We want a robot that carries dishes from the kitchen to the tables in busy restaurants, so waiters can stay with their guests. It should have four open levels, each taking 10 kg and one of the 360 x 290 mm serving trays our customers already own, with at least 120 mm clear above every level. Some places serve tall pots and will want it refitted to three levels, with 280 mm clear between them. Staff pick the table on the robot itself. Plan on 1,500 a year. It's a mid-priced product: cost matters, but it stands in front of guests all evening and has to look finished.

Aisles are tight. Keep it inside 600 x 600 mm on the floor and 1.4 m high, and let it turn round on the spot in a 700 mm aisle. Two people must be able to lift it up a step, so 60 kg empty at most. It drives at up to 1.2 m/s and must stop within 0.8 m of seeing something, fully loaded. Floors are flat and dry, with ramps up to 5 degrees and door strips up to 5 mm. Some restaurants have steps going down, and it must not drive over one. If it does touch somebody, it has to notice and stop. Staff need an emergency stop they can hit standing up, a standard 22 mm panel button.

It should run 15 hours and charge overnight, from a plug or by backing onto a charging station that we'll draw afterwards to suit it. Soup will get spilled on it, so spills must stay away from the electronics and it must wipe clean. Installers may put markers on the ceiling, but nothing on the floor. Staff must be able to push it aside when it's switched off, and a technician should get the battery out without stripping the whole thing.

**Design reasoning**

**What the aisle and the load ask for**

Empty mass is set at 52 kg, so the loaded robot is 92 kg. Climbing 5 degrees takes 92 × 9.81 × sin 5° = 79 N, plus about 18 N of rolling resistance at 2%. Stopping from 1.2 m/s at 1.2 m/s² takes 110 N and 0.6 m. A reaction time of 0.1 s adds 0.12 m.

The 700 mm aisle decides where the drive axle goes. With the axle in the middle, the farthest point of the front bumper sweeps a circle of about 622 mm. An axle 150 mm further forward, with castors only behind, would sweep about 860 mm. So the drive wheels sit at mid-length, with two castors ahead and two behind.

**One arch over the axle**

The shelves could hang from a single mast at the back. That blocks one end, and 40 kg centred 260 mm from the mast loads its root with 102 N·m. An arch with its uprights beside the axle leaves both ends open, and a tray served at the front puts the load only 110 mm off the uprights' line. The arch wins.

Each upright is a 60 x 20 mm aluminium extrusion with a 30 x 14 mm void for cables. A side push of about 100 N at 1.14 m tips the loaded robot over. Half of that bends one upright with about 48 N·m, or some 20 MPa at its upper foot screws. The foot brackets take the same moment close to their screws, so they are 6 mm S355.

The levels lie at 260, 508, 725 and 942 mm. The screen pod hangs from the crown and ends at 1,080 mm, which leaves 138 mm over the top shelf. A spare pair of holes in each upright takes one shelf at 601 mm in place of the lower two.

**Shelves that don't droop**

A shelf reaches 200 mm past its brackets. Moulded ABS 3 mm thick would sag by centimetres under 100 N at the edge. So each ABS tray lies on a 4 mm aluminium carrier. With 100 N at the front edge, the carrier sees on average 100 × 185 / 333 = 56 MPa across its windows, where 125 mm of width is left. The tray gives the rim and the clean surface, and a ribbed silicone mat lifts out for washing.

**Keeping the tyres on the floor**

Six rigid wheels would lose drive in the first hollow. Sprung castors would let the payload pitch a body 1.25 m tall. So the castors are rigid and the drive wheels are sprung, with 10 mm of travel each way.

Each wheel carrier slides on two 12 mm rods under two springs of 1.9 N/mm, compressed 31 mm. That gives 119 N, and the unsprung weight brings the tyre to 160 N. At a friction of 0.6 the pair grips with 192 N. The price is that grip doesn't grow with the payload. The castors carry the other 583 N, and even if two took it all, each would see 292 N against its rated 490 N.

**Drive**

| Per wheel | Torque |
|---|---|
| Climbing 5 degrees, loaded: 97 N / 2 × 0.086 m | 4.2 N·m |
| Stopping on the level: (110 - 18) N / 2 × 0.086 m | 4.0 N·m |
| Stopping down a 5 degree ramp, at 0.5 m/s²: (46 + 79 - 18) N / 2 × 0.086 m | 4.6 N·m |
| Grip limit: 0.6 × 160 N × 0.086 m | 8.3 N·m |
| Motor, rated / peak | 7 / 18 N·m |

A geared motor in line with each wheel would reach into the middle, where the 140 mm wide battery sits. Hub motors of 172 x 50 mm turn at 133 rpm for 1.2 m/s without gears, and they roll freely when the main switch is off.

**Seeing, and touching last**

A lidar looks out of a slot under the lowest level. Two depth cameras behind the bumper look from level to 56 degrees up, for feet and table edges. Two range sensors watch the floor 200 to 900 mm ahead, which covers the 720 mm stop. A camera in the crown reads the ceiling markers.

The front band moves 8 mm and trips its switches at 4 mm. Two springs of 0.55 N/mm make that a push of 11 to 20 N. Rubber buffers add to that in the last 2 mm, and solid stops end the stroke.

**Spills**

A kerb runs along the open edge of each base shell. A silicone gutter roofs the gap at each foot of the arch, where the cables climb. A gasket seals the cable hole under the lidar.

**Processes at 1,500 a year**

The visible skins curve two ways and need screw bosses inside, so they are injection moulded: ABS for the covers, polycarbonate for the bands that get knocked. Thermoforming would leave trimmed edges and no bosses. Plates and brackets are laser cut and bent, which needs no tools of their own. Tapped holes and clinch nuts save loose nuts where no hand reaches. The wheel carriers are milled, since their bush seats must be parallel.

**Power and cables**

The pack is 48 V, 14 Ah, from four 3.5 Ah cells side by side in each of 13 groups. With 12 Ah it would run only 576 Wh / 40 W = 14.4 h. Power and stop wires climb the right upright, and data cables the left. Both part at plugs on the feet, so the arch comes off without rewiring.

**Building and servicing it**

The order is castors, rods and drives on the floor plate, then bridge plates, battery, bumper and boards. The top plate follows with the lidar, then the arch, the skins, the deck and the shelves. For the battery, four deck screws and four strap screws come out, its lead is unplugged, and the pack lifts through a hatch. Each motor comes out from below.

**Check against the brief**

The changes below aren't in the model yet, and all of them hold up its release. Size, turning and mass are given as drawn, and must be checked again with them.

- Size: met, 514 x 532 x 1,256 mm.
- Turning in 700 mm: met, about 622 mm.
- Mass: met, 52 of 60 kg. The model has no handholds for two people to lift it by, and their place has to be worked out.
- Payload of 10 kg a level: met on stress, with 107 MPa in the carrier even if only its two outer strips, 65 mm together, carry it, against a yield of 240 MPa. Droop is to be tested, and so is the deck, which is ribbed ABS with no carrier.
- Serving trays: met. The smallest mat, on the deck, is 391 x 413 mm.
- Clear height: met, 138 mm at the least. With three levels, 304 mm between them even under the bracket legs.
- Speed: met, 1.2 m/s.
- Picking the table on the robot: met, on a 7 inch touchscreen.
- Stopping: met on a level dry floor, 0.72 m, if the robot reacts within 0.1 s, which is to be tested. Down a 5 degree ramp that stop would take 171 of 192 N of grip. So down ramps, which are marked on its map, the controller holds the robot to 0.5 m/s and sets the drives to brake at 0.5 m/s². That takes 107 N and, with the reaction time, 0.30 m. This is to be tested, and a wet floor would spoil either stop.
- Ramps: met going up, 4.2 of 7 N·m, but missed for standing on one. There is no holding brake, so a loaded robot that is flat or emergency-stopped on such a ramp rolls down at about 0.5 m/s, and one that is switched off rolls freely. Each drive wheel needs a spring-applied holding brake, with a release that works without current and that staff hold while pushing. The hubs are full and have only 4 mm free on either side, so its place has to be worked out.
- Door strips of 5 mm: missed from standstill, otherwise to be tested. From standstill the front castors need about 205 N with the load centred, more than the 192 N of grip, and more still with it at the front. At 0.3 m/s the robot carries 4 J against the 1.6 J that the lift takes, so the controller backs it off, slowly because it sees nobody behind, and takes a run. The knock against the strip eats part of the 4 J, so how fast is to be tested.
- Steps down: to be tested ahead, missed in reverse. The sensors look forward only, and others must watch the floor behind and beside it, from places that have to be worked out.
- Touch: met only at the front band, 34 to 86 mm up, after 4 mm of stroke, and from full speed the stop still takes 0.6 m. Missed at the sides, the back and the shelves, which don't sense a touch. These need pressure-sensing edges, whose fixing and wiring have to be worked out, and near people it must slow until a knock does no harm, which is to be tested.
- Emergency stop: met on the level, with a 22 mm button 1,138 mm up. On a ramp it slows the robot but doesn't hold it. It is on the back, so someone in front must reach round. A second button must go in front, and the screen pod must grow wider for it: beside the screen there are 27 mm for a 40 mm head. Its contacts reach 47 mm in, where the screen's bracket and screw bosses stand, so their layout has to be worked out too.
- Running time: met as drawn with a new pack, 672 Wh / 40 W = 16.8 h, but the 40 W has yet to be measured. Beyond the 40 W × 15 h = 600 Wh needed, only about a tenth of the pack is left for what the cells lose with age and what the holding brakes draw while released. At 80% of its capacity, the usual end of a pack's life, it runs 538 Wh / 40 W = 13.4 h. So the pack must grow, and by how much has to be worked out with the brakes.
- Charging overnight: met as drawn, 14 Ah / 2 A = 7 h of the 9 h that 15 h of running leave, from socket or dock strips. A bigger pack needs this sum again.
- Spills and wiping clean: to be tested. It isn't weatherproof.
- Ceiling markers only: met, with the crown camera. Battery access: met as drawn, the 140 x 130 mm pack passes a 244 x 140 mm hatch. A bigger pack must pass it too.
- Pushing by hand: met as drawn, since the hubs turn freely and rolling takes about 18 N loaded. With the holding brakes it hangs on their release, which is to be tested.
- Finished look: to be judged on the first mouldings.
- Cost: not costed. It must be before release, against a target that the buyer has to name.

Three weak spots remain. All castors stay down in a full stop on the level only while the full load is centred no more than 135 mm ahead of the axle. Down a 5 degree ramp, slope and braking together act like 1.36 m/s², so less is allowed there. Empty, about 21 N from the side at the stop button's height lifts a castor, because the springs carry much of the weight: (510 - 320) N × 0.124 m / 1.14 m. Pressing that button pushes the robot forward, and 190 N × 0.172 m / 1.14 m = 29 N lifts the rear ones. The castors must stand wider apart and farther from the axle, which also raises the 135 mm; how far, and whether the base must grow, has to be worked out. A table edge at 750 mm leaves the cameras' view closer than 0.47 m. A sensor higher up must watch that gap, and it isn't in the model yet.

design.py (build123d, millimetres) builds the pieces and their assembly, and ends with product, the parts list, where each made piece names the folder of its shop programs. Its other words: bodies: what moves as one, the first standing still; joins: how the copies of a body hold; joints: a tree, each at 0 in the pose drawn; stops: copies that meet at the end of a range; followers: pushed along until they touch; rolls: how it runs on the floor; springs: their two ends; order: each copy with the way it comes from, and how far; show: about six seconds of the product at work; along: threaded on before the wire is fixed; bends: pressed aside as the other moves; carries: the load of its use; yearly: how many are made in a year; spec: the ratings, loads, sizes and flows of such a product; drives: what moves each axis; tools: tool points with their payload; harnesses: wires and cables with their ends, holds and runs, cut to length. Part 1 of 4:

FILE: design.py
"""Restaurant delivery robot: four open levels in one arch, on a six-wheel base. Forward is -y."""

import functools
import math

from build123d import *


# Outline of the arch: heel, leaning side, shoulder, crown
HEIGHT, CROWN_Z, LEAN = 1256, 1247, 1
HEEL_X, HEEL_Z, HEEL_R = 172, 110, 85
SHOULDER_Z, SHOULDER_R = 1135, 94
WALL, COVER_WALL, SEAM, DRAFT = 3, 3.5, 0.5, 1
# Rows along that outline; the run equals the height on the straight side
HALF_DEPTH = [(-14, 226), (15, 213), (50, 189), (85, 164), (177, 112), (220, 94), (300, 72), (420, 62), (1500, 62)]
COVER_RIM = [(-14, 7), (1170, 7), (1225, 12), (1280, 17), (1400, 19), (1500, 19)]
LINER_DEPTH = [(180, 60), (205, 59), (220, 53), (235, 42), (255, 36), (290, 34), (1500, 34)]
CROWN_DEPTH = [(1060, 35), (1090, 35), (1137, 39), (1175, 50), (1215, 61), (1265, 66), (1400, 68), (1500, 68)]
COVER_START, COVER_END, LINER_START, LINER_END = -14, 1182, 180, 1060
EDGE_ANGLE, GATE_HOLE = 75, 8
LINER_SCREW_Y, LINER_SCREW_Z, LINER_SCREW_DEPTH = 42, (400, 620, 840, 1030), 17
COVER_SCREW_Z, WHEEL_NOTCH = 150, (182, 48)

# Head
POD_BOTTOM, POD_TOP, POD_LOW_W, POD_HIGH_W, POD_Y, POD_CORNER, POD_EDGE = 1080, 1208, 190, 254, 64, 16, 12
SCREEN_Z, SCREEN, SCREEN_WINDOW, SCREEN_POSTS = 1142, (165, 100), (156, 88), (140, 60)
BEZEL_D, BEZEL_SEAT, BEZEL_BORE, WINDOW_D, WINDOW_T = 65, 1248, 58, 50, 2
BEAM_TOP, BEAM_L, BEAM_W, BEAM_H, BEAM_T, FLANGE_Z = 1213, 330, 64, 26, 3, 1195
CROWN_BOSSES = [(x, y) for x in (-105, 105) for y in (-16, 16)]
POD_BOSSES = [(s * x, z) for s in (-1, 1) for x, z in ((100, 1178), (91, 1130))]
REAR_SCREW_X, BRACKET_SCREW_X = (-146, -50, 50, 146), (-94, 94)
CAMERA_SCREWS, SOCKET_WINDOW, SOCKET_WINDOW_Z = (32, 28), (90, 20), 1168
STOP_Z, STOP_HOLE = 1138, 22.3  # IEC 60947-5-1 panel hole
SCREEN_BRACKET_T, HEAD_BOARD, HEAD_BOARD_Z = 2, (110, 44), 1130

# Base: rows of height, half width, half length, corner radius
BASE_BOW = 850
BASE_WALL = [(87, 246, 260.5, 109), (177, 244, 257, 107)]
BASE_SHOULDER = [BASE_WALL[-1], (193, 238, 247, 101), (208, 229, 230, 90), (220, 219, 215, 80)]
BAND = [(34, 229, 255.5, 110), (47, 237, 258.5, 110), (60, 242.5, 260, 110), (73, 246, 260.5, 110), (86, 247, 259.5, 110)]  # fullest at the height of the bumper's guides
BUMPER_LEAD, BUMP, BUMPER_LIP = 10, 8, 3.4  # the front band stands proud of the shell by more than its stroke
BAND_END = [(218, 33), (198, 47), (185, 60), (172, 73), (154, 87)]  # y and z of the ends, which are kept 1.5 thick
BASE_GAP = 38  # each shell stops short of the feet, under deck and liners
BATTERY_NOTCH, KERB_W, KERB_H, KERB_END, KERB_NOTCH, LEG_HOLE = (100, 72), 2.5, 4, 194, (96, 24), 20
GUTTER_X, GUTTER_HALF, GUTTER_T, GUTTER_RISE, GUTTER_SQUEEZE = (186, 222.5), 45, 2.5, 2, 0.7  # it roofs that gap, and sheds spills outside the kerbs
DAM_W, DAM_HALF, DAM_TOP, DAM_X, BEAD_X, BEAD_TOP = 2.8, 39, 232, (194.3, 220.6), 200.6, 229.5  # its dams stand behind deck wall and liner; the bead keys it to that wall
SHELL_SCREWS = [(x, y) for x in (-155, 155) for y in (-70, -160)]
PANE, PANE_Z, PANE_LEDGE = (134, 46), 61, 3
FACET_D, FACET_PITCH, FACET_DEEP, FACET_ROWS, FACET_RUN = 9.5, 12.5, 1, (44, 55, 66, 77), (74, 218)
DOCK_PANEL, DOCK_Y, DOCK_Z, DOCK_WALL = (120, 80), 255, 127, 2.5
DOCK_BOSSES, STRIP, STRIP_Z, STRIP_SCREW_X, SOCKET_X, SOCKET_Z = (100, 56), (76, 12, 6), (24, 4), 28, 24, -19
SOCKET_WELL, SOCKET_SUNK = 27, 5
STRIP_SPACER, STRIP_WASHER = (7, 4.3, DOCK_WALL), (9, 4.3, 1)  # lug and strip are clamped metal to metal

# Levels
DECK_LEVEL, TRAY_LEVEL, TRAY_PITCH = 260, 508, 217
DECK, TRAY, LEVEL_BOW = (199, 210, 45), (207, 257.5, 40), 1100
MAT_T, RIB_H, RIB_W, RIB_PITCH, RIM_H, RIM_W, TRAY_SKIRT = 2.5, 1, 9, 10, 1.5, 2, 2.5
SLOT_TOP, SLOT_Y, SLOT_BACK = 238, -140, -118
DECK_SCREWS = [(x, y) for x in (-90, 90) for y in (-100, 100)]
CARRIER_T, TRAY_SCREWS = 4, [(x, y) for x in (-190, 190) for y in (-42, 42)]
CARRIER_INSET, CARRIER_SLOT = 4.5, 2  # the moulded tray has room to shrink round its carrier
CARRIER_WINDOW, CARRIER_GRID, CARRIER_BREAK = (70, 150, 15), (90, 280, 4, 2), 0.3  # hands reach under the carrier, so its lower edges are broken
LEDGE_L, LEDGE_W, LEDGE_H, LEDGE_T, LEDGE_SCREW = 110, 34, 26, 3, 16
LEDGE_SPACER = (10, 6, WALL)  # steel rings in the liner take the bracket screws' preload

# Tableware: length, width, height, flare, wall
SALVER, PLATTER, DEEP_DISH, SERVED_AT = (360, 290, 14, 45, 1), (290, 130, 24, 25, 3), (320, 200, 52, 5, 3), (25, -110)

# Uprights
POST_W, POST_T, POST_VOID, POST_DEPTH, POST_Z, POST_SCREW_Y = 60, 20, (30, 14), 11, (120, 1130), 22
POST_WINDOW, POST_WINDOW_R, POST_WINDOW_Z, POST_CORNERS = (40, 24), 8, 226, (1.5, 3)
FOOT_T, FOOT_R, FOOT_W, FOOT_END, FOOT_BOLT_Z, FOOT_SCREW_X = 6, 14, 64, 138, (131, 169), (150, 188)
SHOULDER_T, SHOULDER_KNEE, SHOULDER_END, SHOULDER_BOLT_Z = 3, 1155, 120, (1075, 1115)
BEAM_SCREWS = [(x, y) for x in (130, 152) for y in (-15, 15)]

# Chassis
FLOOR_Z, FLOOR_T, FLOOR, FLOOR_HALF_W = 38, 8, (226, 250, 105), 204
TOP_Z, TOP_T, TOP, HATCH = 197, 3, (FLOOR_HALF_W, 226, 85), (244, 140, 20)
WHEEL_D, WHEEL_W, TRACK, AXLE_D, AXLE_FLATS, AXLE_END = 172, 50, 380, 16, 14, 131
ROD_D, ROD_Y, TRAVEL, ROD_SEAT, ROD_SPIGOT_L = 12, 108, 10, 9, 4
PILLAR_D, PILLAR_X, PILLAR_Y, BRIDGE_T, END_THREAD = 16, 120, 75, 6, 17
BUSH_D, BUSH_L, BUSH_SPAN, BUSH_GROOVE, BUSH_ROOT, CLIP_T = 21, 57, 46, 1.3, 20, 1.2  # LM12LUU: its two rows of balls take the motor's torque
BUSH_SLEEVE, SLEEVE_PLAY = (25, 22, 22.5), 0.5  # the sawn sleeve leaves the lower circlip room; the spring keeps the upper one on the carrier
YOKE_X, YOKE_Z, YOKE_T, YOKE_EYE, GROOVE_W = (135, 160), 89, 20.3, 16, 15
CLAMP, CLAMP_SCREWS = (25, 50, 20), [(x, y) for x in (-6, 6) for y in (-16, 16)]
SEAT_D, SEAT_T, SEAT_SPIGOT, SEAT_H, STOP_D, STOP_BORE = 30, 3, 20, 7, 18, 11
SPRING_D, SPRING_WIRE, SPRING_COILS, SPRING_FREE = 26, 2.2, 9, 103  # with its own weight each tyre presses 160 N, and 120 N at full droop
# Going forward the front castors touch 172 ahead of the axle. All four stay down in a stop of 1.2 m/s2 while the full load is centred 135 ahead at most; a serving tray at the front of a shelf centres it at 110
CASTOR_X, CASTOR_Y, CASTOR_H, CASTOR_D, CASTOR_TRAIL, CASTOR_BOLTS, CASTOR_ROOM, CASTOR_MOUTH = 124, 190, 82, 63, 18, 46, 104, 84
HAT_T, HAT_W, HAT_L, HAT_ROOM, HAT_BOLTS, HAT_CORNER = 4, 64, 160, 100, (141, 18), 18
BATTERY, PAD, PAD_R, PAD_T, PAD_SET = (140, 130, 100), (120, 36), 5, 4, 3
CRADLE_T, CRADLE_H, STRAP_W, STRAP_L, STRAP_SCREWS = 1.5, 30, 80, 186, (169, 56)
SHELF, SHELF_Y, SHELF_T, SHELF_POSTS, SHELF_RISE = (196, 116), 144, 2, (72, 104), 45
POWER_BOARD, MOTION_BOARD, COMPUTER, BOARD_T, BOARD_RIM = (170, 96), (90, 60), (146, 102), 1.6, 4.5
BOARD_RISE, COMPUTER_RISE = 8, 30
RESISTOR, RESISTOR_AT, RESISTOR_HOLES, RESISTOR_FOOT, RESISTOR_BODY = (65.5, 47.5, 24), (88, 110), (35, 37), 3.7, 27
SPEAKER_Y, SPEAKER_HOLES, SPEAKER_CUT = 155, 42, 46
LIDAR_Y, LIDAR_D, LIDAR_H, LIDAR_SCREWS, LIDAR_HOLE, GASKET_T, GASKET_SET = -160, 76, 41, (40, 40), 28, 1, 0.85
# The floor sensors hang under the deck's front edge, above the lidar's plane. Their six middle rows look out of its slot at the floor 200 to 900 ahead of the bumper
SENSOR, SENSOR_BODY, SENSOR_TILT, SENSOR_SCREWS, SENSOR_NOTCH = (62, 200.5, 239), (26, 10, 8), 28, 19, (11, 7)
ARM_T, ARM_Z, ARM_FOOT_Y, ARM_RISER_Y, ARM_SCREW = 1.5, 235, -101, -119.5, (30, -108)
ARM_ROOT_X, ARM_SPLAY_Y, ARM_FORK_Z = (22, 38), (-126, -156), 210
GROMMET, GROMMET_AT = (17, 14, 11, 15), (-24, -86)  # flange, hole, bore, barb
AERIAL_Y, CABLE_CLIP_X, CABLE_CLIP, CABLE_CLIP_ARM = -90, 172, (10, 8, 9), 10
END_T, END_W, END_H, END_ARCH = 4, 356, 36, 17  # nose and tail brackets arch over the castors
NOSE_H, NOSE_FOOT, NOSE_FOOT_W, NOSE_GAP, NOSE_SCREW = 42, 34.5, 164, 78, (47, 237)
# The buffers cushion the end of the bumper's stroke. Then its upper rail lands by four tongues on the nose bracket, its lower rail on the camera guard, and a window that gives on the bracket's feet
TONGUE_X, TONGUE_W, BUFFER_SQUEEZE, GUARD_PLAY, WINDOW_PLAY = (33, 104), 14, 2, 0.1, 0.5
GUARD_W, GUARD_BACK, GUARD_SCREW = 110, 201, (22, 211)
TAIL_Y, TAIL_FOOT, TAIL_FOOT_W, TAIL_SCREW, BAND_SCREW_X = 227, 27, 84, (28, 207), (-140, 0, 140)
GUIDE_X, GUIDE_Z, GUIDE_L, GUIDE_D, GUIDE_SEAT, GUIDE_BORE, BUFFER = 162, 71, 27, 12, 9, 6.5, (14, 5.6, 7)
BUMPER_PAD_Y, BUMPER_SPRING = 247, (17.5, 1, 4, 31)  # outside, wire, coils, free length
EYE, EYE_BODY, EYE_LENS, EYE_TOE, EYE_TILT, EYE_SCREWS = (10, 251.8, 55), (22, 12, 16), 8, 30, 28, 8  # each looks out through the far half of the window; they see feet and table edges, from level to 56 degrees up
EYE_BRACKET_T, EYE_BRACKET_Z, EYE_WING, EYE_BRACKET_SCREW_X = 2, (40, 77), 30, 11
SWITCH_X, SWITCH_Y, SWITCH_HOLES, SWITCH_T = 70, 238, 9.5, 6.4
PUSHER_X, PUSHER_Y = 102, 258.8  # the switches open after 4 of the stroke, which ends 4 short of the levers' own stop
TIE_SLOT, TIE_BRIDGE, BRIDGE_RIM, BRIDGE_TIE_Y = (7, 3), 9, 14, (-46, -20, 20, 46)
SHELF_TIE, SHELF_END_TIE, RESISTOR_TIE, HEAD_TIE, BEAM_TIE = (93, 42), 52, 14, (86, 1160), 112

# Fasteners: clearance holes, and each head's diameter, height and key
CLEAR = {2: 2.4, 3: 3.4, 3.5: 4, 4: 4.5, 5: 5.5, 6: 6.6}
CAP = {4: (7, 4, 3), 5: (8.5, 5, 4), 6: (10, 6, 5)}
BUTTON = {4: (7.6, 2.2, 2.5), 5: (9.5, 2.75, 3), 6: (10.5, 3.3, 4)}
PAN = {2: (4, 1.6), 3: (5.6, 2.4), 3.5: (6.6, 2.9)}
CLINCH = {3: (4.2, 6.3, 1.5), 4: (5.4, 7.9, 2), 6: (8.7, 11, 4)}  # hole in the sheet, body, height
LOCK_WASHER = (13.5, 6.5, 2.5)
PILOT, BOSS_D = 2.8, 7.5  # for the 3.5 tapping screw

# Sizes that follow
LOW, HIGH = (Align.CENTER, Align.CENTER, Align.MIN), (Align.CENTER, Align.CENTER, Align.MAX)
SIDES = (-1, 1)
SIN, COS = math.sin(math.radians(LEAN)), math.cos(math.radians(LEAN))
SHOULDER_X = HEEL_X + (HEEL_R - SHOULDER_R - (SHOULDER_Z - HEEL_Z) * SIN) / COS
CROWN_R = (SHOULDER_X**2 / (CROWN_Z - SHOULDER_Z - SHOULDER_R) + CROWN_Z - SHOULDER_Z + SHOULDER_R) / 2
CROWN_ANGLE = math.acos(SHOULDER_X / (CROWN_R - SHOULDER_R))
HEEL_RUN, SHOULDER_RUN = HEEL_Z + HEEL_R * SIN, SHOULDER_Z + SHOULDER_R * SIN
CROWN_RUN = SHOULDER_RUN + SHOULDER_R * (CROWN_ANGLE - math.radians(LEAN))
APEX_RUN = CROWN_RUN + CROWN_R * (math.pi / 2 - CROWN_ANGLE)
BASE_TOP, FLOOR_TOP, TOP_FACE, BRIDGE_Z = BASE_SHOULDER[-1][0], FLOOR_Z + FLOOR_T, TOP_Z + TOP_T, TOP_Z - BRIDGE_T
WHEEL_X, WHEEL_Z, ROD_L = TRACK / 2, WHEEL_D / 2, BRIDGE_Z - FLOOR_TOP
BUSH_Z, CLAMP_X = YOKE_Z + (YOKE_T - BUSH_SLEEVE[2] - SLEEVE_PLAY - BUSH_L) / 2, sum(YOKE_X) / 2
ROD_SPIGOT, BRIDGE_EDGE, LIDAR_Z = ROD_SEAT - 0.02, PILLAR_X - BRIDGE_RIM, TOP_FACE + GASKET_SET
NOSE_Y = CASTOR_Y + HAT_W / 2  # the castor brackets back the nose bracket against a knock
SEAT_Z, CLIP_Z = BUSH_Z + BUSH_L, [BUSH_Z + (BUSH_L - CLIP_T) / 2 + s * ((BUSH_SPAN + CLIP_T) / 2 - BUSH_GROOVE) for s in SIDES]
SPRING_L, AXLE_GROOVE = BRIDGE_Z - SEAT_Z - SEAT_T, WHEEL_Z + AXLE_FLATS / 2 - YOKE_Z
CLAMP_Z = WHEEL_Z - AXLE_FLATS / 2 + AXLE_GROOVE - CLAMP[2]
REBOUND_L, BUMP_STOP_L = BUSH_Z - TRAVEL - FLOOR_TOP, BRIDGE_Z - TRAVEL - SEAT_Z - SEAT_H
BATTERY_Z, SHELF_Z = FLOOR_TOP + CRADLE_T + PAD_SET, FLOOR_TOP + SHELF_RISE
STRAP_H, SHELF_TOP = BATTERY[2] + 2 * PAD_SET, SHELF_Z + SHELF_T
BUMPER_BOSS_Y, BUMPER_SPRING_L = NOSE_Y + END_T + BUMP + BUFFER[2] - BUFFER_SQUEEZE, BUMPER_PAD_Y - NOSE_Y - END_T
LEVELS = [TRAY_LEVEL + k * TRAY_PITCH for k in range(3)]
TRAY_SEATS = [z - MAT_T - RIB_H for z in LEVELS]
LEDGE_TOPS, DECK_SEAT = [z - WALL - CARRIER_T for z in TRAY_SEATS], DECK_LEVEL - MAT_T - RIB_H
PUSHER_Z, BAND_FRONT = FLOOR_TOP + END_T + SWITCH_T / 2, max(row[2] for row in BAND)
POST_INSIDE, BRACKET_Y, SHELL_GATE = POST_DEPTH + POST_T, BEAM_W / 2 + SCREEN_BRACKET_T, (60, -100, BASE_TOP + KERB_H)
GUTTER_EAVES = BASE_TOP + KERB_H + GUTTER_T

# Middle lines of the bent sheet pieces
HAT_LEG, HAT_TOP = (HAT_ROOM + HAT_T) / 2, CASTOR_H - FLOOR_TOP + HAT_T / 2
STRAP_LEG, CRADLE_END, BEAM_LEG = (BATTERY[0] + 1 + CRADLE_T) / 2, (BATTERY[1] + 1 + CRADLE_T) / 2, (BEAM_W - BEAM_T) / 2
HAT_PATH = [(-HAT_L / 2, HAT_T / 2), (-HAT_LEG, HAT_T / 2), (-HAT_LEG, HAT_TOP), (HAT_LEG, HAT_TOP), (HAT_LEG, HAT_T / 2), (HAT_L / 2, HAT_T / 2)]
STRAP_PATH = [(x, z + CRADLE_T / 2) for x, z in ((-STRAP_L / 2, 0), (-STRAP_LEG, 0), (-STRAP_LEG, STRAP_H), (STRAP_LEG, STRAP_H), (STRAP_LEG, 0), (STRAP_L / 2, 0))]
CRADLE_PATH = [(-CRADLE_END, CRADLE_H), (-CRADLE_END, CRADLE_T / 2), (CRADLE_END, CRADLE_T / 2), (CRADLE_END, CRADLE_H)]
BEAM_PATH, BEAM_R = [(-BEAM_LEG, -BEAM_H), (-BEAM_LEG, -BEAM_T / 2), (BEAM_LEG, -BEAM_T / 2), (BEAM_LEG, -BEAM_H)], 4
NOSE_PATH = [(-NOSE_FOOT, END_T / 2), (-END_T / 2, END_T / 2), (-END_T / 2, NOSE_H)]
TAIL_PATH = [(-TAIL_FOOT, END_T / 2), (-END_T / 2, END_T / 2), (-END_T / 2, DOCK_Z + DOCK_PANEL[1] / 2 + 3 - FLOOR_TOP)]
LEDGE_PATH = [(-LEDGE_W, -LEDGE_T / 2), (LEDGE_T / 2 * (SIN - 1) / COS, -LEDGE_T / 2), ((LEDGE_H * SIN - LEDGE_T / 2) / COS, -LEDGE_H)]


# ---------------------------------------------------------------- shared forms
def grid(across, along):
    return [(i * across / 2, j * along / 2) for i in SIDES for j in SIDES]


def board_holes(size):
    middle = [(0, s * (size[1] / 2 - BOARD_RIM)) for s in SIDES] if size == POWER_BOARD else []
    return grid(size[0] - 2 * BOARD_RIM, size[1] - 2 * BOARD_RIM) + middle


def blend(rows, run):
    """The value at that run, on a smooth curve through the rows that never overshoots them."""
    run = min(run, 2 * APEX_RUN - run)
    rates = [(b[1] - a[1]) / (b[0] - a[0]) for a, b in zip(rows, rows[1:])]
    slopes = [rates[0], *(2 * p * q / (p + q) if p * q > 0 else 0 for p, q in zip(rates, rates[1:])), rates[-1]]
    k = sum(run > row[0] for row in rows[1:-1])
    (start, a), (end, b) = rows[k : k + 2]
    t = (run - start) / (end - start)
    return a + (b - a) * t * t * (3 - 2 * t) + (end - start) * t * (1 - t) * ((1 - t) * slopes[k] - t * slopes[k + 1])


def side_x(z, depth=0):
    """x of the right side at that height and depth under the white skin."""
    return HEEL_X + (HEEL_R - depth - (z - HEEL_Z) * SIN) / COS


def on_side(run, y=0, depth=0, way=1):
    """A place in the right upright, its z pointing out (1) or in (-1) and its x up."""
    return Plane((side_x(run) - depth * COS, y, run - depth * SIN), (-SIN, 0, COS), (way * COS, 0, way * SIN)).location


def facing(x, y, z, way):
    """A place whose z points aft (1) or forward (-1)."""
    return Plane((x, y, z), (-way, 0, 0), (0, way, 0)).location


def station(run):
    """The plane across the arch at that run: x fore and aft, y the depth under the skin."""
    hand, run, angle = (1 if run <= APEX_RUN else -1), min(run, 2 * APEX_RUN - run), math.radians(LEAN)
    if run < HEEL_RUN:
        x, z, r, angle = HEEL_X, HEEL_Z, HEEL_R, angle + (run - HEEL_RUN) / HEEL_R
    elif run < SHOULDER_RUN:
        x, z, r = side_x(run), run, 0
    elif run < CROWN_RUN:
        x, z, r, angle = SHOULDER_X, SHOULDER_Z, SHOULDER_R, angle + (run - SHOULDER_RUN) / SHOULDER_R
    else:
        x, z, r, angle = 0, CROWN_Z - CROWN_R, CROWN_R, CROWN_ANGLE + (run - CROWN_RUN) / CROWN_R
    out = Vector(hand * math.cos(angle), 0, math.sin(angle))
    return Plane(Vector(hand * x, 0, z) + out * r, (0, 1, 0), out.cross(Vector(0, 1, 0)))


def along_arch(section, start, end, step):
    count = math.ceil((end - start) / step)
    runs = [start + (end - start) * k / count for k in range(count + 1)]
    return Solid.make_loft([station(run) * section(run) for run in runs])


def cover_section(run):
    """The white skin: a slight crown between two rolled edges."""
    half, rim, turn = blend(HALF_DEPTH, run), blend(COVER_RIM, run), math.radians(EDGE_ANGLE)
    roll = rim - 1
    x, y = half - roll * math.sin(turn), rim + roll * math.cos(turn)
    meet = math.asin(x / ((x * x + y * y - roll * roll) / (2 * (y - roll)) - roll))
    edges, tips = [], []
    for wall in (0, COVER_WALL):
        last = math.acos((y - rim) / (roll - wall))
        arcs = [[(s * (x + (roll - wall) * math.sin(a)), y - (roll - wall) * math.cos(a)) for a in (meet, (meet + last) / 2, last)] for s in SIDES]
        edges.append([Edge.make_three_point_arc(*points) for points in (arcs[0][::-1], (arcs[0][0], (0, wall), arcs[1][0]), arcs[1])])
        tips.append([arc[-1] for arc in arcs])
    return Wire([*edges[0], Edge.make_line(tips[0][1], tips[1][1]), *edges[1][::-1], Edge.make_line(tips[1][0], tips[0][0])])


def flank(run, depth, wall, side, draft=0):
    """Control points of the black skin's flank, from its flat back to its rim."""
    half, rim, flat = blend(HALF_DEPTH, run) - 1, blend(COVER_RIM, run) + SEAM, POST_W / 2
    knee, fall = flat + 0.72 * (half - flat), math.tan(math.radians(draft))
    slope = (half - knee) / (depth - rim)
    inset = wall * math.hypot(1, slope)
    return [(side * flat, depth - wall - flat * fall), (side * (knee - inset + wall * slope), depth - wall - knee * fall), (side * (half - inset), rim)]


def closed(*curves):
    """Points and three-point curves, joined by straight lines into one outline."""
    edges = []
    for curve, after in zip(curves, (*curves[1:], curves[0])):
        edges += [Edge.make_bezier(*curve)] if len(curve) > 1 else []
        edges.append(Edge.make_line(curve[-1], after[0]))
    return Wire(edges)


def liner_section(run, rows=LINER_DEPTH):
    depth = blend(rows, run)
    return closed(flank(run, depth, 0, -1)[::-1], flank(run, depth, 0, 1), flank(run, depth, WALL, 1)[::-1], flank(run, depth, WALL, -1))


def liner_room(run, rows=LINER_DEPTH):
    """What lies inside the middle of the black wall."""
    depth = blend(rows, run)
    return closed(flank(run, depth, WALL / 2, -1)[::-1], flank(run, depth, WALL / 2, 1))


def crown_section(run):
    depth = blend(CROWN_DEPTH, run)
    return closed([(0, depth)], flank(run, depth, 0, -1, DRAFT), flank(run, depth, WALL, -1, DRAFT)[::-1], [(0, depth - WALL)])


def plan(half_w, half_l, corner, inset=0, bow=BASE_BOW):
    """Straight sides, bowed ends and round corners."""
    w, l, r, bow = half_w - inset, half_l - inset, corner - inset, bow - inset
    a = math.asin((w - r) / (bow - r))
    x, y, side = bow * math.sin(a), l - bow * (1 - math.cos(a)), l - bow + (bow - r) * math.cos(a)
    with BuildSketch() as outline:
        with BuildLine():
            for s in SIDES:
                Line((s * w, -s * side), (s * w, s * side))
                RadiusArc((s * w, s * side), (s * x, s * y), -r)
                ThreePointArc((s * x, s * y), (0, s * l), (-s * x, s * y))
                RadiusArc((-s * x, s * y), (-s * w, s * side), -r)
        make_face()
    return outline.face()


def stack(rows, wall=0):
    """A body through rows of plans; with a wall, the body that far inside it."""
    wires = []
    for k, (z, *sizes) in enumerate(rows):
        a, b = rows[max(k - 1, 0)], rows[min(k + 1, len(rows) - 1)]
        sizes = [size - wall * math.hypot(1, (q - p) / (b[0] - a[0])) for size, p, q in zip(sizes, a[1:], b[1:])]
        wires.append(Pos(0, 0, z) * plan(*sizes).outer_wire())
    return Solid.make_loft(wires)


def peg(d, length, start=0, draft=DRAFT):
    """A boss or core pin that widens along z from its tip."""
    return Solid.make_cone(d / 2, d / 2 + length * math.tan(math.radians(draft)), length, Plane.XY.offset(start))


def boss(length, deep=12):
    """A boss for a tapping screw, its tip at z = 0."""
    return peg(BOSS_D, length) - peg(PILOT + 0.1, deep, draft=-0.55)


def well(length, screw, d=9, floor=WALL):
    """The recess and hole for a sunk screw, from the far face of its floor."""
    return peg(d, length, floor) + peg(CLEAR[screw], floor + 1, -0.5)


def across_foot(*half):
    """A face square to x over the foot of the arch, from its rear half as (y, z)."""
    points = [*half, *[(-y, z) for y, z in half[::-1] if y]]
    return Face(Wire.make_polygon([(GUTTER_X[0], y, z) for y, z in points]))


def gutter_roof(sunk=0):
    return across_foot((GUTTER_HALF, BASE_TOP - sunk), (GUTTER_HALF - SEAM, GUTTER_EAVES - sunk), (0, GUTTER_EAVES + GUTTER_RISE - sunk))


# ---------------------------------------------------------------- skin
def make_side_cover():
    with BuildPart() as cover:
        add(along_arch(cover_section, COVER_START, COVER_END, 20))
        with BuildSketch(Plane.YZ.offset(HEEL_X)):  # wheel notch
            RectangleRounded(WHEEL_NOTCH[0], 2 * WHEEL_NOTCH[1], 8)
        extrude(amount=HEEL_R, taper=1.5, mode=Mode.SUBTRACT)
        with Locations([on_side(z, s * LINER_SCREW_Y, LINER_SCREW_DEPTH) for z in LINER_SCREW_Z for s in SIDES]):
            add(boss(LINER_SCREW_DEPTH - WALL))
        with Locations([on_side(COVER_SCREW_Z, s * POST_SCREW_Y, POST_DEPTH) for s in SIDES]):
            add(peg(14, POST_DEPTH - 2))
            add(well(POST_DEPTH, 4), mode=Mode.SUBTRACT)
    return cover.part


def make_crown_cover():
    with BuildPart() as cover:
        add(along_arch(cover_section, COVER_END + SEAM, 2 * APEX_RUN - COVER_END - SEAM, 14))
        with Locations((0, 0, BEZEL_SEAT)):  # flat seat for the camera bezel
            add(peg(BEZEL_D + 1, 4.2, draft=3), rotation=(180, 0, 0))
            add(peg(BEZEL_BORE, 12, -1), rotation=(180, 0, 0), mode=Mode.SUBTRACT)
        with Locations([(x, y, BEAM_TOP) for x, y in CROWN_BOSSES]):
            add(boss(23.5, 20))
    return cover.part


def make_camera_bezel():
    top, lip = HEIGHT - BEZEL_SEAT, WINDOW_D / 2 + 0.2
    with BuildPart() as bezel:
        with BuildSketch(Plane.XZ) as section:
            Polygon((BEZEL_D / 2, 0), (BEZEL_D / 2 - 0.1, 2), (BEZEL_D / 2 - 2.5, top), (lip + 0.1, top), (lip, top - WINDOW_T), (lip - 3, top - WINDOW_T), (lip - 2.9, top - WINDOW_T - 2),
                    (BEZEL_BORE / 2 - 2.2, top - WINDOW_T - 2), (BEZEL_BORE / 2 - 2, -3), (BEZEL_BORE / 2 - 0.2, -3), (BEZEL_BORE / 2 - 0.1, 0), align=None)
            fillet(section.vertices().group_by(Axis.Y)[-1].sort_by(Axis.X)[-1], 3)
        revolve(axis=Axis.Z)
    return bezel.part


def make_camera_window():
    with BuildPart() as window:
        Cylinder(WINDOW_D / 2, WINDOW_T, align=LOW)
    return window.part


def make_liner(drilled=True):
    wells = [on_side(z, s * LINER_SCREW_Y, LINER_SCREW_DEPTH, -1) for z in LINER_SCREW_Z for s in SIDES]
    with BuildPart() as liner:
        with Locations(wells):
            add(peg(12, POST_T))
        add(along_arch(liner_room, LINER_SCREW_Z[0] - 10, LINER_END, LINER_END), mode=Mode.INTERSECT)
        add(along_arch(liner_section, LINER_START, LINER_END, 14))
        with Locations(wells):
            add(well(POST_T, 3.5, 7.6), mode=Mode.SUBTRACT)
        holes(post_places([*LEDGE_SCREW_Z, SPARE_SCREW_Z], POST_INSIDE), LEDGE_SPACER[0] - 0.15, 5)  # press seats for the tray brackets' spacers
        if drilled:  # the sprue is drilled out behind a bracket
            holes([on_side(LEDGE_SCREW_Z[1], 0, POST_INSIDE)], GATE_HOLE, 5)
        with Locations((0, 0, SEAM)):  # its foot is scribed to the base
            add(stack(BASE_SHOULDER, -SEAM), mode=Mode.SUBTRACT)
        seat = GUTTER_EAVES - GUTTER_SQUEEZE + SEAM  # it drips into the gutter, and presses its ends down
        notch = across_foot((GUTTER_HALF + 1.5, BASE_TOP - 1), (GUTTER_HALF + SEAM, seat), (DAM_HALF + 1.5, seat), (DAM_HALF + SEAM, DAM_TOP + 1))
        extrude(notch, GUTTER_X[1] - GUTTER_X[0], taper=DRAFT, mode=Mode.SUBTRACT)
    return liner.part


def make_gutter():
    long, root = GUTTER_X[1] - GUTTER_X[0], GUTTER_EAVES - 0.2
    with BuildPart() as gutter:
        extrude(gutter_roof(), long)
        with BuildSketch(Plane.XY.offset(BASE_TOP)):
            with Locations((sum(GUTTER_X) / 2, 0)):
                Rectangle(long, 3 * GUTTER_HALF)
        extrude(amount=DAM_TOP - BASE_TOP, taper=DRAFT, mode=Mode.INTERSECT)
        kerb = BASE_GAP + KERB_W - 0.3  # its ends hug the kerbs
        extrude(across_foot((kerb, BASE_TOP), (kerb - 0.2, BASE_TOP + KERB_H), (0, BASE_TOP + KERB_H + GUTTER_RISE)), long, mode=Mode.SUBTRACT)
        for x, top in (*((x, DAM_TOP) for x in DAM_X), (BEAD_X, BEAD_TOP)):
            with BuildSketch(Plane.XY.offset(root)):
                with Locations((x, 0)):
                    Rectangle(DAM_W, 2 * DAM_HALF)
            extrude(amount=top - root, taper=4)
    return gutter.part


def pod(wall):
    """Half of the screen pod, or of the room inside it."""
    with BuildPart() as body:
        with BuildSketch(Plane.XZ) as face:
            Polygon((-POD_LOW_W / 2, POD_BOTTOM), (POD_LOW_W / 2, POD_BOTTOM), (POD_HIGH_W / 2, POD_TOP), (-POD_HIGH_W / 2, POD_TOP), align=None)
            if wall:
                offset(amount=-wall, kind=Kind.INTERSECTION)
            fillet(face.vertices(), POD_CORNER - wall)
        extrude(amount=POD_Y - wall, taper=1.5)
        fillet(body.edges().group_by(Axis.Y)[0], POD_EDGE - wall)
    return body.part


@functools.cache
def crown_half():
    start = LINER_END + SEAM
    with BuildPart() as shell:
        add(pod(0))
        add(along_arch(lambda run: liner_room(run, CROWN_DEPTH), CROWN_RUN, 2 * APEX_RUN - CROWN_RUN, 30), mode=Mode.SUBTRACT)
        add(along_arch(crown_section, start - 5, 2 * APEX_RUN - start + 5, 14))
        add(pod(WALL), mode=Mode.SUBTRACT)
        with Locations(Location((0, 0, start - POST_INSIDE * SIN), (-DRAFT, 0, 0))):  # drafted ends
            Box(4 * HEEL_X, 4 * POD_Y, 10, align=HIGH, mode=Mode.SUBTRACT)
    return shell.part


def make_front_crown_shell():
    with BuildPart() as shell:
        add(crown_half())
        with BuildSketch(Plane.XZ.offset(POD_Y + 1)):
            with Locations((0, SCREEN_Z)):
                RectangleRounded(SCREEN_WINDOW[0] + 2, SCREEN_WINDOW[1] + 2, 3)
        extrude(amount=-WALL - 2, taper=15, mode=Mode.SUBTRACT)
        with Locations([facing(x, -BRACKET_Y, z, -1) for x, z in POD_BOSSES]):
            add(boss(POD_Y - BRACKET_Y - WALL / 2, 24))
    return shell.part


def make_rear_crown_shell():  # drawn facing forward, and fitted turned round
    with BuildPart() as shell:
        with Locations([facing(x, -BEAM_W / 2, FLANGE_Z, -1) for x in REAR_SCREW_X if abs(x) > POD_HIGH_W / 2]):
            add(peg(13, POD_Y))
        add(along_arch(lambda run: liner_room(run, CROWN_DEPTH), COVER_END, 2 * APEX_RUN - COVER_END, 14), mode=Mode.INTERSECT)
        add(crown_half())
        with Locations([facing(x, -BEAM_W / 2, FLANGE_Z, -1) for x in REAR_SCREW_X if abs(x) < POD_HIGH_W / 2]):
            add(peg(13, POD_Y - BEAM_W / 2 - WALL + 1))
        with Locations([facing(x, -BEAM_W / 2, FLANGE_Z, -1) for x in REAR_SCREW_X]):
            add(well(POD_Y, 4), mode=Mode.SUBTRACT)
        with Locations(facing(0, WALL + 1 - POD_Y, STOP_Z, -1)):
            add(peg(STOP_HOLE, 2 * WALL), mode=Mode.SUBTRACT)
    return shell.part


@functools.cache
def base_body():
    (low, *wide), (crease, *narrow) = BASE_WALL
    inner = [(crease - 1, *(size - WALL for size in narrow)), *((z - 2, w - 2.3, l - 2.2, r - 2.2) for z, w, l, r in BASE_SHOULDER[1:-1])]
    with BuildPart() as shell:
        add(stack(BASE_WALL))
        add(stack(BASE_SHOULDER))
        add(stack([(low - 1, *(size - WALL for size in wide)), inner[0]]), mode=Mode.SUBTRACT)
        add(stack([*inner, (BASE_TOP - WALL, *(size - 1.2 for size in BASE_SHOULDER[-1][1:]))]), mode=Mode.SUBTRACT)
        with Locations([(x, y, TOP_FACE) for x, y in SHELL_SCREWS]):
            add(peg(14, BASE_TOP - TOP_FACE - 1))
            add(well(BASE_TOP - TOP_FACE, 4), mode=Mode.SUBTRACT)
        with Locations([(x, y, BASE_TOP + KERB_H) for x, y in DECK_SCREWS if y < 0]):  # collars, where the deck's legs pass
            add(peg(LEG_HOLE + 2 * KERB_W, KERB_H + 1), rotation=(180, 0, 0))
            add(peg(LEG_HOLE, 4 * WALL, -1), rotation=(180, 0, 0), mode=Mode.SUBTRACT)
        with Locations(SHELL_GATE):  # a hollow pad for the sprue
            add(peg(16, KERB_H + 1, draft=10), rotation=(180, 0, 0))
            add(peg(11, KERB_H + 1, WALL, 10), rotation=(180, 0, 0), mode=Mode.SUBTRACT)
    return shell.part


def top_opening(bay, more=0):
    """What is cut from a base shell's top: the battery's way out, and a bay that lets the front shell slide off past the lidar."""
    x, y = (size + more for size in BATTERY_NOTCH)
    with BuildSketch() as opening:
        Polygon((-x, -y), (x, -y), (x + y / 3, 0), (-x - y / 3, 0), align=None)
        if bay:
            with BuildLine():
                arc = CenterArc((0, LIDAR_Y), LIDAR_D / 2 + 1 + more, 183, 174)
                Polyline(arc @ 1, arc @ 1 - (arc % 1) * LIDAR_Y, arc @ 0 + (arc % 0) * LIDAR_Y, arc @ 0)
            make_face()
    return opening.face()


def base_shell(bay):
    with BuildPart() as shell:
        add(base_body())
        with BuildSketch(Plane.XY.offset(BASE_TOP - 1)):  # a kerb along the open edge turns spills outward; the gutters carry it on to the sides
            add(top_opening(bay, KERB_W))
            Rectangle(2 * KERB_END, 2 * (BASE_GAP + KERB_W))
        extrude(amount=KERB_H + 1, taper=3)
        split(bisect_by=Plane((0, -BASE_GAP, BASE_TOP), z_dir=(0, -COS, SIN)))
        with BuildSketch(Plane.XY.offset(BASE_TOP - 2 * WALL)):
            add(top_opening(bay))
        extrude(amount=4 * WALL, taper=DRAFT, mode=Mode.SUBTRACT)
    return shell.part


def make_front_base_shell():
    return base_shell(bay=True)


def make_rear_base_shell():  # drawn facing forward, and fitted turned round
    with BuildPart() as shell:
        add(base_shell(bay=False))
        with BuildSketch(Plane.XZ.offset(TAIL_Y)) as notch:
            with Locations((0, DOCK_Z - 4)):
                Trapezoid(DOCK_PANEL[0] + 4.5, DOCK_PANEL[1] + 10, 90 - DRAFT)
            fillet(notch.vertices().group_by(Axis.Y)[-1], 8)
        extrude(amount=50, mode=Mode.SUBTRACT)
    return shell.part


def band_plan(z):
    return [blend([(row[0], row[k]) for row in BAND], z) for k in (1, 2, 3)]


def facet_places(body):
    """A honeycomb of places on the band, left and right of its plain middle."""
    places = []
    for row, z in enumerate(FACET_ROWS):
        w, l, r = band_plan(z)
        bowed = math.asin((w - r) / (BASE_BOW - r))
        for k in range(int((FACET_RUN[1] - FACET_RUN[0]) / FACET_PITCH) + row):
            run = FACET_RUN[0] + (k + row % 2 / 2) * FACET_PITCH
            a = min(run / BASE_BOW, bowed)
            b = a + (run - a * BASE_BOW) / r
            x, y = (BASE_BOW - r) * math.sin(a) + r * math.sin(b), l - BASE_BOW + (BASE_BOW - r) * math.cos(a) + r * math.cos(b)
            for s in SIDES:
                point, normal = body.find_intersection_points(Axis((s * x, -y, z), (s * math.sin(b), -math.cos(b), 0)))[-1]
                places.append(Plane(point, normal.cross(Vector(0, 0, 1)), normal).location)
    return places


@functools.cache
def band(lip=0):
    with BuildPart() as facet:  # a shallow six-sided dimple
        with BuildSketch(Plane.XY.offset(FACET_DEEP / 4)) as rim:
            RegularPolygon(FACET_D * 5 / 8, 6, major_radius=False, rotation=30)
        loft([rim.sketch.face(), Vertex(0, 0, -FACET_DEEP)])
    with BuildPart() as body:
        add(stack(BAND))
        with BuildPart(mode=Mode.SUBTRACT):
            add(stack(BAND, WALL))
            if lip:  # it slides under the shell and closes the gap
                with BuildPart(mode=Mode.SUBTRACT):
                    with Locations(Location((0, -BAND_FRONT, BAND[-1][0] - BUMPER_LIP), (0.55, 0, 0))):
                        Box(4 * HEEL_X, BAND_FRONT, 2 * BUMPER_LIP, align=LOW)
                    with BuildPart(mode=Mode.SUBTRACT):
                        with Locations((0, lip)):
                            add(stack(BAND, WALL + 1))
                        with BuildSketch():  # tongues, which end the stroke
                            with Locations([(s * x, lip - NOSE_Y - END_T - BUMP) for x in TONGUE_X for s in SIDES]):
                                Polygon((TONGUE_W / 2, 0), (-TONGUE_W / 2, 0), (-TONGUE_W / 2 - 3, -40), (TONGUE_W / 2 + 3, -40), align=None)
                        extrude(amount=HEEL_Z, mode=Mode.SUBTRACT)
        with BuildSketch(Plane.XZ.offset(BAND_FRONT + 1)):  # ends inside the curl of the side covers
            with Locations((0, HEEL_Z)):
                SlotCenterToCenter(2 * HEEL_X, 2 * (HEEL_R - COVER_RIM[0][1] - SEAM))
            split(bisect_by=Plane.XZ.offset(-BAND[-1][0]))
        extrude(amount=-BAND_FRONT / 2, taper=0.6, mode=Mode.INTERSECT)
        with BuildSketch(Plane.YZ):
            with BuildLine():
                tip = Spline([(-y, z) for y, z in BAND_END])
                Polyline(tip @ 1, (0, BAND_END[-1][1]), (0, BAND_END[0][1]), tip @ 0)
            make_face()
        extrude(amount=2 * HEEL_X, both=True, mode=Mode.SUBTRACT)
        with Locations(facet_places(stack(BAND))):
            add(facet.part, mode=Mode.SUBTRACT)
    return body.part


def stroke_end(z, play):
    """The room inside the band at that height, with the bumper pushed right in."""
    return Pos(0, BUMP - BUMPER_LEAD) * plan(*band_plan(z), WALL + 0.1 + play)


def pane(inset):
    with BuildPart() as prism:
        with BuildSketch(Plane.XZ.offset(BAND_FRONT + 1)):
            with Locations((0, PANE_Z)):
                RectangleRounded(PANE[0] - 2 * inset, PANE[1] - 2 * inset, 7 - inset)
        extrude(amount=-25, taper=DRAFT)
    return prism.part


def make_bumper_band():  # drawn in line with the shell, and fitted ahead of it
    guides = [facing(s * GUIDE_X, BUMPER_LEAD - BUMPER_BOSS_Y, GUIDE_Z, -1) for s in SIDES]
    with BuildPart() as post:  # the spring sits on its four ribs
        add(peg(GUIDE_D, 30))
        for turn in (0, 90):
            with BuildSketch(Plane.XY.offset(BUMPER_PAD_Y - BUMPER_BOSS_Y)):
                Rectangle(BUMPER_SPRING[0] + 1, 1.8, turn)
            extrude(amount=20, taper=-DRAFT)
    with BuildPart() as bumper:
        with Locations(guides):
            add(post.part)
        add(stack(BAND, WALL - 1), mode=Mode.INTERSECT)
        add(band(BUMPER_LEAD))
        for x in (-PUSHER_X, PUSHER_X):  # switch pushers
            with Locations(facing(x, BUMPER_LEAD - PUSHER_Y, PUSHER_Z, -1)):
                add(peg(3, band_plan(PUSHER_Z)[1] + BUMPER_LEAD - x * x / (2 * BASE_BOW) - 2.2 - PUSHER_Y))
        with Locations(guides):  # holes for the inserts, cored on behind them
            Cylinder(3, 8, align=LOW, mode=Mode.SUBTRACT)
            add(peg(5.8, 11.5, draft=-0.6), mode=Mode.SUBTRACT)
        add(pane(PANE_LEDGE), mode=Mode.SUBTRACT)
        add(pane(0) - stack(BAND, WALL / 2), mode=Mode.SUBTRACT)
    return bumper.part


def make_sensor_window():
    with BuildPart() as window:
        add(pane(0.2))
        add(stack(BAND, WALL / 2), mode=Mode.SUBTRACT)  # the rim that is bonded to the ledge
        add(pane(PANE_LEDGE + 0.2))
        add(stack(BAND), mode=Mode.INTERSECT)
        add(stack(BAND, WALL), mode=Mode.SUBTRACT)
    return window.part


def make_rear_band():  # drawn facing forward, and fitted turned round
    with BuildPart() as rear:
        for x in BAND_SCREW_X:
            with Locations(facing(x, -TAIL_Y, GUIDE_Z, -1)):
                add(boss(40, 18.5 if x else 30))
        add(stack(BAND, WALL - 1), mode=Mode.INTERSECT)
        add(band())
    return rear.part


def make_deck():
    with BuildPart() as deck:
        with BuildSketch(Plane.XY.offset(BASE_TOP)):
            add(plan(*DECK, bow=LEVEL_BOW))
        extrude(amount=DECK_SEAT + RIM_H - BASE_TOP, taper=1.5)
        with BuildSketch(Plane.XY.offset(DECK_SEAT + RIM_H)):  # seat for the mat
            add(plan(*DECK, RIM_W + 1, LEVEL_BOW))
        extrude(amount=-RIM_H, taper=3, mode=Mode.SUBTRACT)
        with BuildPart(mode=Mode.SUBTRACT):  # the ribbed underside
            with BuildSketch(Plane.XY.offset(BASE_TOP)):
                add(plan(*DECK, WALL, LEVEL_BOW))
            extrude(amount=DECK_SEAT - WALL - BASE_TOP, taper=1.5)
            for plane in (Plane.XZ, Plane.YZ):
                with BuildSketch(plane):
                    with Locations([(at, DECK_SEAT - WALL - 4) for at in (-135, -45, 45, 135)]):
                        Trapezoid(1.9, 10, 90 - DRAFT, rotation=180)
                extrude(amount=DECK[1], both=True, mode=Mode.SUBTRACT)
            with BuildSketch(Plane.YZ):  # back wall of the lidar's slot
                with Locations((SLOT_BACK, (DECK_SEAT + BASE_TOP) / 2)):
                    Trapezoid(2.5, DECK_SEAT - BASE_TOP, 89.3, rotation=180)
            extrude(amount=DECK[0], both=True, mode=Mode.SUBTRACT)
        with Locations([(x, y, TOP_FACE) for x, y in DECK_SCREWS]):  # legs
            add(peg(16, DECK_SEAT - TOP_FACE - 1))
            add(well(DECK_SEAT - TOP_FACE, 4, 11), mode=Mode.SUBTRACT)
        with BuildSketch(Plane.YZ) as slot:  # the lidar looks out here
            Polygon((-2 * DECK[1], BASE_TOP - 1), (SLOT_Y + 6, BASE_TOP - 1), (SLOT_Y, SLOT_TOP), (-2 * DECK[1], SLOT_TOP), align=None)
            fillet(slot.vertices().group_by(Axis.Y)[-1], 5)
        extrude(amount=2 * DECK[0], both=True, mode=Mode.SUBTRACT)
        with BuildSketch(Plane.XZ.offset(-SLOT_BACK)):  # the back wall steps over the shell's kerb and the floor sensors' leads
            with Locations((0, BASE_TOP)):
                Trapezoid(KERB_NOTCH[0], 2 * KERB_NOTCH[1], 85)
        extrude(amount=WALL, both=True, mode=Mode.SUBTRACT)
        for hand in HANDS:  # the side walls press on the gutters
            extrude(hand * gutter_roof(GUTTER_SQUEEZE), GUTTER_X[1] - GUTTER_X[0], mode=Mode.SUBTRACT)
    return deck.part


def make_tray():
    with BuildPart() as tray:
        with BuildSketch(Plane.XY.offset(-WALL - TRAY_SKIRT)):
            add(plan(*TRAY, bow=LEVEL_BOW))
        extrude(amount=WALL + TRAY_SKIRT + RIM_H, taper=2)
        with BuildSketch(Plane.XY.offset(RIM_H)):  # seat for the mat
            add(plan(*TRAY, RIM_W, LEVEL_BOW))
        extrude(amount=-RIM_H, taper=3, mode=Mode.SUBTRACT)
        with BuildSketch(Plane.XY.offset(-WALL - CARRIER_T)):  # seat for the carrier
            add(plan(*TRAY, 2.5, LEVEL_BOW))
        extrude(amount=CARRIER_T, taper=2, mode=Mode.SUBTRACT)
        with Locations(TRAY_SCREWS):
            CounterSinkHole(CLEAR[4] / 2, 4.5, counter_sink_angle=90)
    return tray.part


def mat(size, inset):
    with BuildPart() as body:
        with BuildSketch(Plane.XZ):
            Rectangle(2 * size[0], MAT_T, align=(Align.CENTER, Align.MIN))
            with Locations((0, MAT_T + RIB_H / 2)):
                with GridLocations(RIB_PITCH, 0, int(2 * (size[0] - inset) / RIB_PITCH), 1):
                    Trapezoid(RIB_W, RIB_H, 14)
        extrude(amount=size[1], both=True)
        with BuildSketch():
            add(plan(*size, inset, LEVEL_BOW))
        extrude(amount=MAT_T + RIB_H + 1, taper=3, mode=Mode.INTERSECT)
    return body.part


def make_tray_mat():
    return mat(TRAY, RIM_W + 0.3)


def make_deck_mat():
    return mat(DECK, RIM_W + 1.3)


def make_dock_panel():  # its face lies on z = 0
    with BuildPart() as panel:
        for wall, mode in ((0, Mode.ADD), (DOCK_WALL, Mode.SUBTRACT)):
            with BuildSketch(Plane.XY.offset(-8)):
                RectangleRounded(DOCK_PANEL[0] - 2 * wall, DOCK_PANEL[1] - 2 * wall, 8 - wall)
            extrude(amount=8 - wall, taper=2, mode=mode)
        with Locations([(x, y, TAIL_Y - DOCK_Y) for x, y in grid(*DOCK_BOSSES)]):
            add(boss(DOCK_Y - TAIL_Y - 1, 23))
        with Locations((SOCKET_X, SOCKET_Z, -SOCKET_SUNK)):  # the socket stays inside the base's outline
            add(peg(SOCKET_WELL + 2 * DOCK_WALL, SOCKET_SUNK + 1, -DOCK_WALL))
            add(peg(SOCKET_WELL, SOCKET_SUNK + 1), mode=Mode.SUBTRACT)
        with BuildSketch():
            with Locations((-SOCKET_X, SOCKET_Z)):
                Circle(10.05)  # rocker switch
            with Locations((SOCKET_X, SOCKET_Z)):
                Circle(8.1)  # GX16 charging socket
            with Locations([(s * STRIP_SCREW_X, z) for s in SIDES for z in STRIP_Z]):
                Circle(STRIP_SPACER[0] / 2 + 0.1)
        extrude(amount=-DOCK_WALL - SOCKET_SUNK, mode=Mode.SUBTRACT)
    return panel.part


def make_dock_strip():
    with BuildPart() as strip:
        with BuildSketch():
            SlotOverall(*STRIP[:2])
            with GridLocations(2 * STRIP_SCREW_X, 0, 2, 1):
                Circle(2, mode=Mode.SUBTRACT)  # M4
        extrude(amount=STRIP[2])
    return strip.part


# ---------------------------------------------------------------- frame
KNEE_X, SHOULDER_TOP = side_x(SHOULDER_KNEE, POST_DEPTH - SHOULDER_T / 2), BEAM_TOP + SHOULDER_T / 2
FOOT_PATH = [(FOOT_END, TOP_FACE + FOOT_T / 2), *((side_x(z, POST_INSIDE + FOOT_T / 2), z) for z in (TOP_FACE + FOOT_T / 2, POST_Z[0]))]
SHOULDER_PATH = [(SHOULDER_END, SHOULDER_TOP), (KNEE_X + SHOULDER_KNEE - SHOULDER_TOP, SHOULDER_TOP), (KNEE_X, SHOULDER_KNEE), (side_x(LINER_END, POST_DEPTH - SHOULDER_T / 2), LINER_END)]
CASTORS, RODS, PILLARS = grid(2 * CASTOR_X, 2 * CASTOR_Y), grid(TRACK, 2 * ROD_Y), grid(2 * PILLAR_X, 2 * PILLAR_Y)

HAT_SCREWS, CASTOR_SCREWS = ([(x + i, y + j) for x, y in CASTORS for i, j in grid(*bolts)] for bolts in (HAT_BOLTS, (CASTOR_BOLTS, CASTOR_BOLTS)))
TOP_NUTS = DECK_SCREWS + [(x, s * y) for s in SIDES for x, y in SHELL_SCREWS]
SHELF_SCREWS = [(x, s * SHELF_Y + y) for s in SIDES for x, y in grid(*SHELF_POSTS)]
SPEAKER_SCREWS = [(x, s * SPEAKER_Y + y) for s in SIDES for x, y in grid(SPEAKER_HOLES, SPEAKER_HOLES)]
NOSE_SCREWS, TAIL_SCREWS = ([(s * x, way * y) for s in SIDES] for way, (x, y) in zip(SIDES, (NOSE_SCREW, TAIL_SCREW)))
EYES = [Pos(s * EYE[0], -EYE[1], EYE[2]) * Rot(0, 0, -s * EYE_TOE) * Rot(-EYE_TILT, 0, 0) * Pos(0, EYE_LENS + EYE_BODY[1] / 2) for s in SIDES]
EYE_HOLES = [[Location((s * EYE_BODY[0] / 2, 0, k * EYE_SCREWS / 2), (0, 90 * s, 0)) for k in SIDES] for s in SIDES]
EYE_SEATS = [eye * hole for eye, side in zip(EYES, EYE_HOLES) for hole in side]
TOE, EYE_BACK = math.radians(EYE_TOE), NOSE_Y + END_T + EYE_BRACKET_T / 2
EYE_KNEE = EYE[0] + (EYE_BODY[0] + EYE_BRACKET_T) / 2 / math.cos(TOE) + (EYE[1] - EYE_BACK) * math.tan(TOE)
EYE_PATH = [(s * (EYE_KNEE - wing * math.sin(TOE)), -EYE_BACK - wing * math.cos(TOE)) for s, wing in ((-1, EYE_WING), (-1, 0), (1, 0), (1, EYE_WING))]
EYE_PLANE, EYE_BRACKET_SCREWS = Plane.XY.offset(sum(EYE_BRACKET_Z) / 2), [facing(s * EYE_BRACKET_SCREW_X, -EYE_BACK - EYE_BRACKET_T / 2, GUIDE_Z, -1) for s in SIDES]
GUARD_SCREWS, ARM_SCREWS = [(s * GUARD_SCREW[0], -GUARD_SCREW[1]) for s in SIDES], [(s * ARM_SCREW[0], ARM_SCREW[1]) for s in SIDES]
RESISTOR_SCREWS = [(RESISTOR_AT[0] + x, RESISTOR_AT[1] + y) for x, y in grid(*RESISTOR_HOLES)]
SENSOR_SEATS = [Location((s * SENSOR[0], -SENSOR[1], SENSOR[2]), (90 + SENSOR_TILT, 0, 0)) * Pos(0, 0, -SENSOR_BODY[2]) for s in SIDES]
SENSOR_HOLES, SENSOR_BACK = [(s * SENSOR_SCREWS / 2, 0) for s in SIDES], list(-Plane(SENSOR_SEATS[0]).z_dir)
SENSOR_SCREW_SEATS = [seat * Location((x, y, -ARM_T), (180, 0, 0)) for seat in SENSOR_SEATS for x, y in SENSOR_HOLES]
ARM_TIP, ARM_LEVEL = (SENSOR_SEATS[0] * Pos(0, SENSOR_BODY[1] / 2, -ARM_T / 2)).position, ARM_Z + ARM_T / 2
ARM_PATH = [(ARM_FOOT_Y, TOP_FACE + ARM_T / 2), (ARM_RISER_Y, TOP_FACE + ARM_T / 2), (ARM_RISER_Y, ARM_LEVEL),
            (ARM_TIP.Y + (ARM_TIP.Z - ARM_LEVEL) * math.tan(math.radians(SENSOR_TILT)), ARM_LEVEL), (ARM_TIP.Y, ARM_TIP.Z)]
SWITCH_SCREW_X = [s * SWITCH_X + k * SWITCH_HOLES / 2 for s in SIDES for k in SIDES]
FOOT_SCREWS = [(x, s * POST_SCREW_Y) for x in FOOT_SCREW_X for s in SIDES]
LEDGE_SCREW_Z = [z - LEDGE_SCREW for z in LEDGE_TOPS]
SPARE_SCREW_Z = LEDGE_SCREW_Z[-1] - (LEVELS[-1] - DECK_LEVEL) / 2  # for three levels, one shelf goes here in place of the lower two


def folded(path, t, width, plane=Plane.XZ, radius=None):
    """Sheet of thickness t bent along a middle line; the inside radius is t unless given."""
    points, radius = [Vector(p) for p in path], radius or t
    ways = [(b - a).normalized() for a, b in zip(points, points[1:])]
    mitres = [Vector(-a.Y - b.Y, a.X + b.X) * (t / 2 / (1 + a.dot(b))) for a, b in zip([ways[0], *ways], [*ways, ways[-1]])]
    with BuildPart() as sheet:
        with BuildSketch(plane) as section:
            Polygon(*[p - m for p, m in zip(points, mitres)], *[p + m for p, m in zip(points, mitres)][::-1], align=None)
            for p, m, a, b in zip(points[1:], mitres[1:], ways, ways[1:]):
                inward = m * math.copysign(1, a.cross(b).Z)
                fillet(section.vertices().sort_by_distance(p + inward)[0], radius)
                fillet(section.vertices().sort_by_distance(p - inward)[0], radius + t)
        extrude(amount=width / 2, both=True)
    return sheet.part


def holes(places, d, depth=30):
    """Through holes in the piece that is being built; tapped ones at their major diameter."""
    with Locations(places):
        Cylinder(d / 2, 2 * depth, mode=Mode.SUBTRACT)


def tie_slots(places, angle=90, plane=Plane.XY):
    with BuildSketch(mode=Mode.PRIVATE) as slots:
        with Locations(places):
            SlotOverall(*TIE_SLOT, rotation=angle)
    extrude(plane * slots.sketch, 5, both=True, mode=Mode.SUBTRACT)


def make_floor_plate():
    with BuildPart() as plate:
        with BuildSketch():
            add(plan(*FLOOR))
            Rectangle(2 * FLOOR_HALF_W, 3 * FLOOR[1], mode=Mode.INTERSECT)
            with GridLocations(TRACK, 0, 2, 1):  # each hub motor and its axle clamp come out from below
                RectangleRounded(WHEEL_W + 10, WHEEL_D + 8, 6, mode=Mode.SUBTRACT)
                RectangleRounded(TRACK - 2 * AXLE_END + 10, CLAMP[1] + 6, 6, mode=Mode.SUBTRACT)
            with Locations(CASTORS):  # room for each castor to swivel, open to the end
                Circle(CASTOR_ROOM / 2, mode=Mode.SUBTRACT)
            with GridLocations(2 * CASTOR_X, 2 * FLOOR[1], 2, 2):
                Rectangle(CASTOR_MOUTH, 2 * (FLOOR[1] - CASTOR_Y), mode=Mode.SUBTRACT)
            with Locations((0, -FLOOR[1])):  # the obstacle cameras sit low, to look up through their window
                RectangleRounded(NOSE_GAP, 2 * (FLOOR[1] - NOSE_Y), 4, mode=Mode.SUBTRACT)
        extrude(amount=FLOOR_T)
        holes(RODS, ROD_SEAT)  # H7
        holes(PILLARS, CLEAR[6])
        holes(HAT_SCREWS + GUARD_SCREWS, 6)
        holes(grid(*STRAP_SCREWS) + NOSE_SCREWS + TAIL_SCREWS, 5)
        holes(SHELF_SCREWS + RESISTOR_SCREWS, 4)
        holes(SPEAKER_SCREWS, 3)
        with BuildSketch():  # speaker grilles
            with GridLocations(0, 2 * SPEAKER_Y, 1, 2):
                SlotOverall(SPEAKER_CUT, FLOOR_T)
                with GridLocations(0, 4 * FLOOR_T, 1, 2):
                    SlotOverall(SPEAKER_CUT - 18, FLOOR_T)
        extrude(amount=FLOOR_T, mode=Mode.SUBTRACT)
    return plate.part
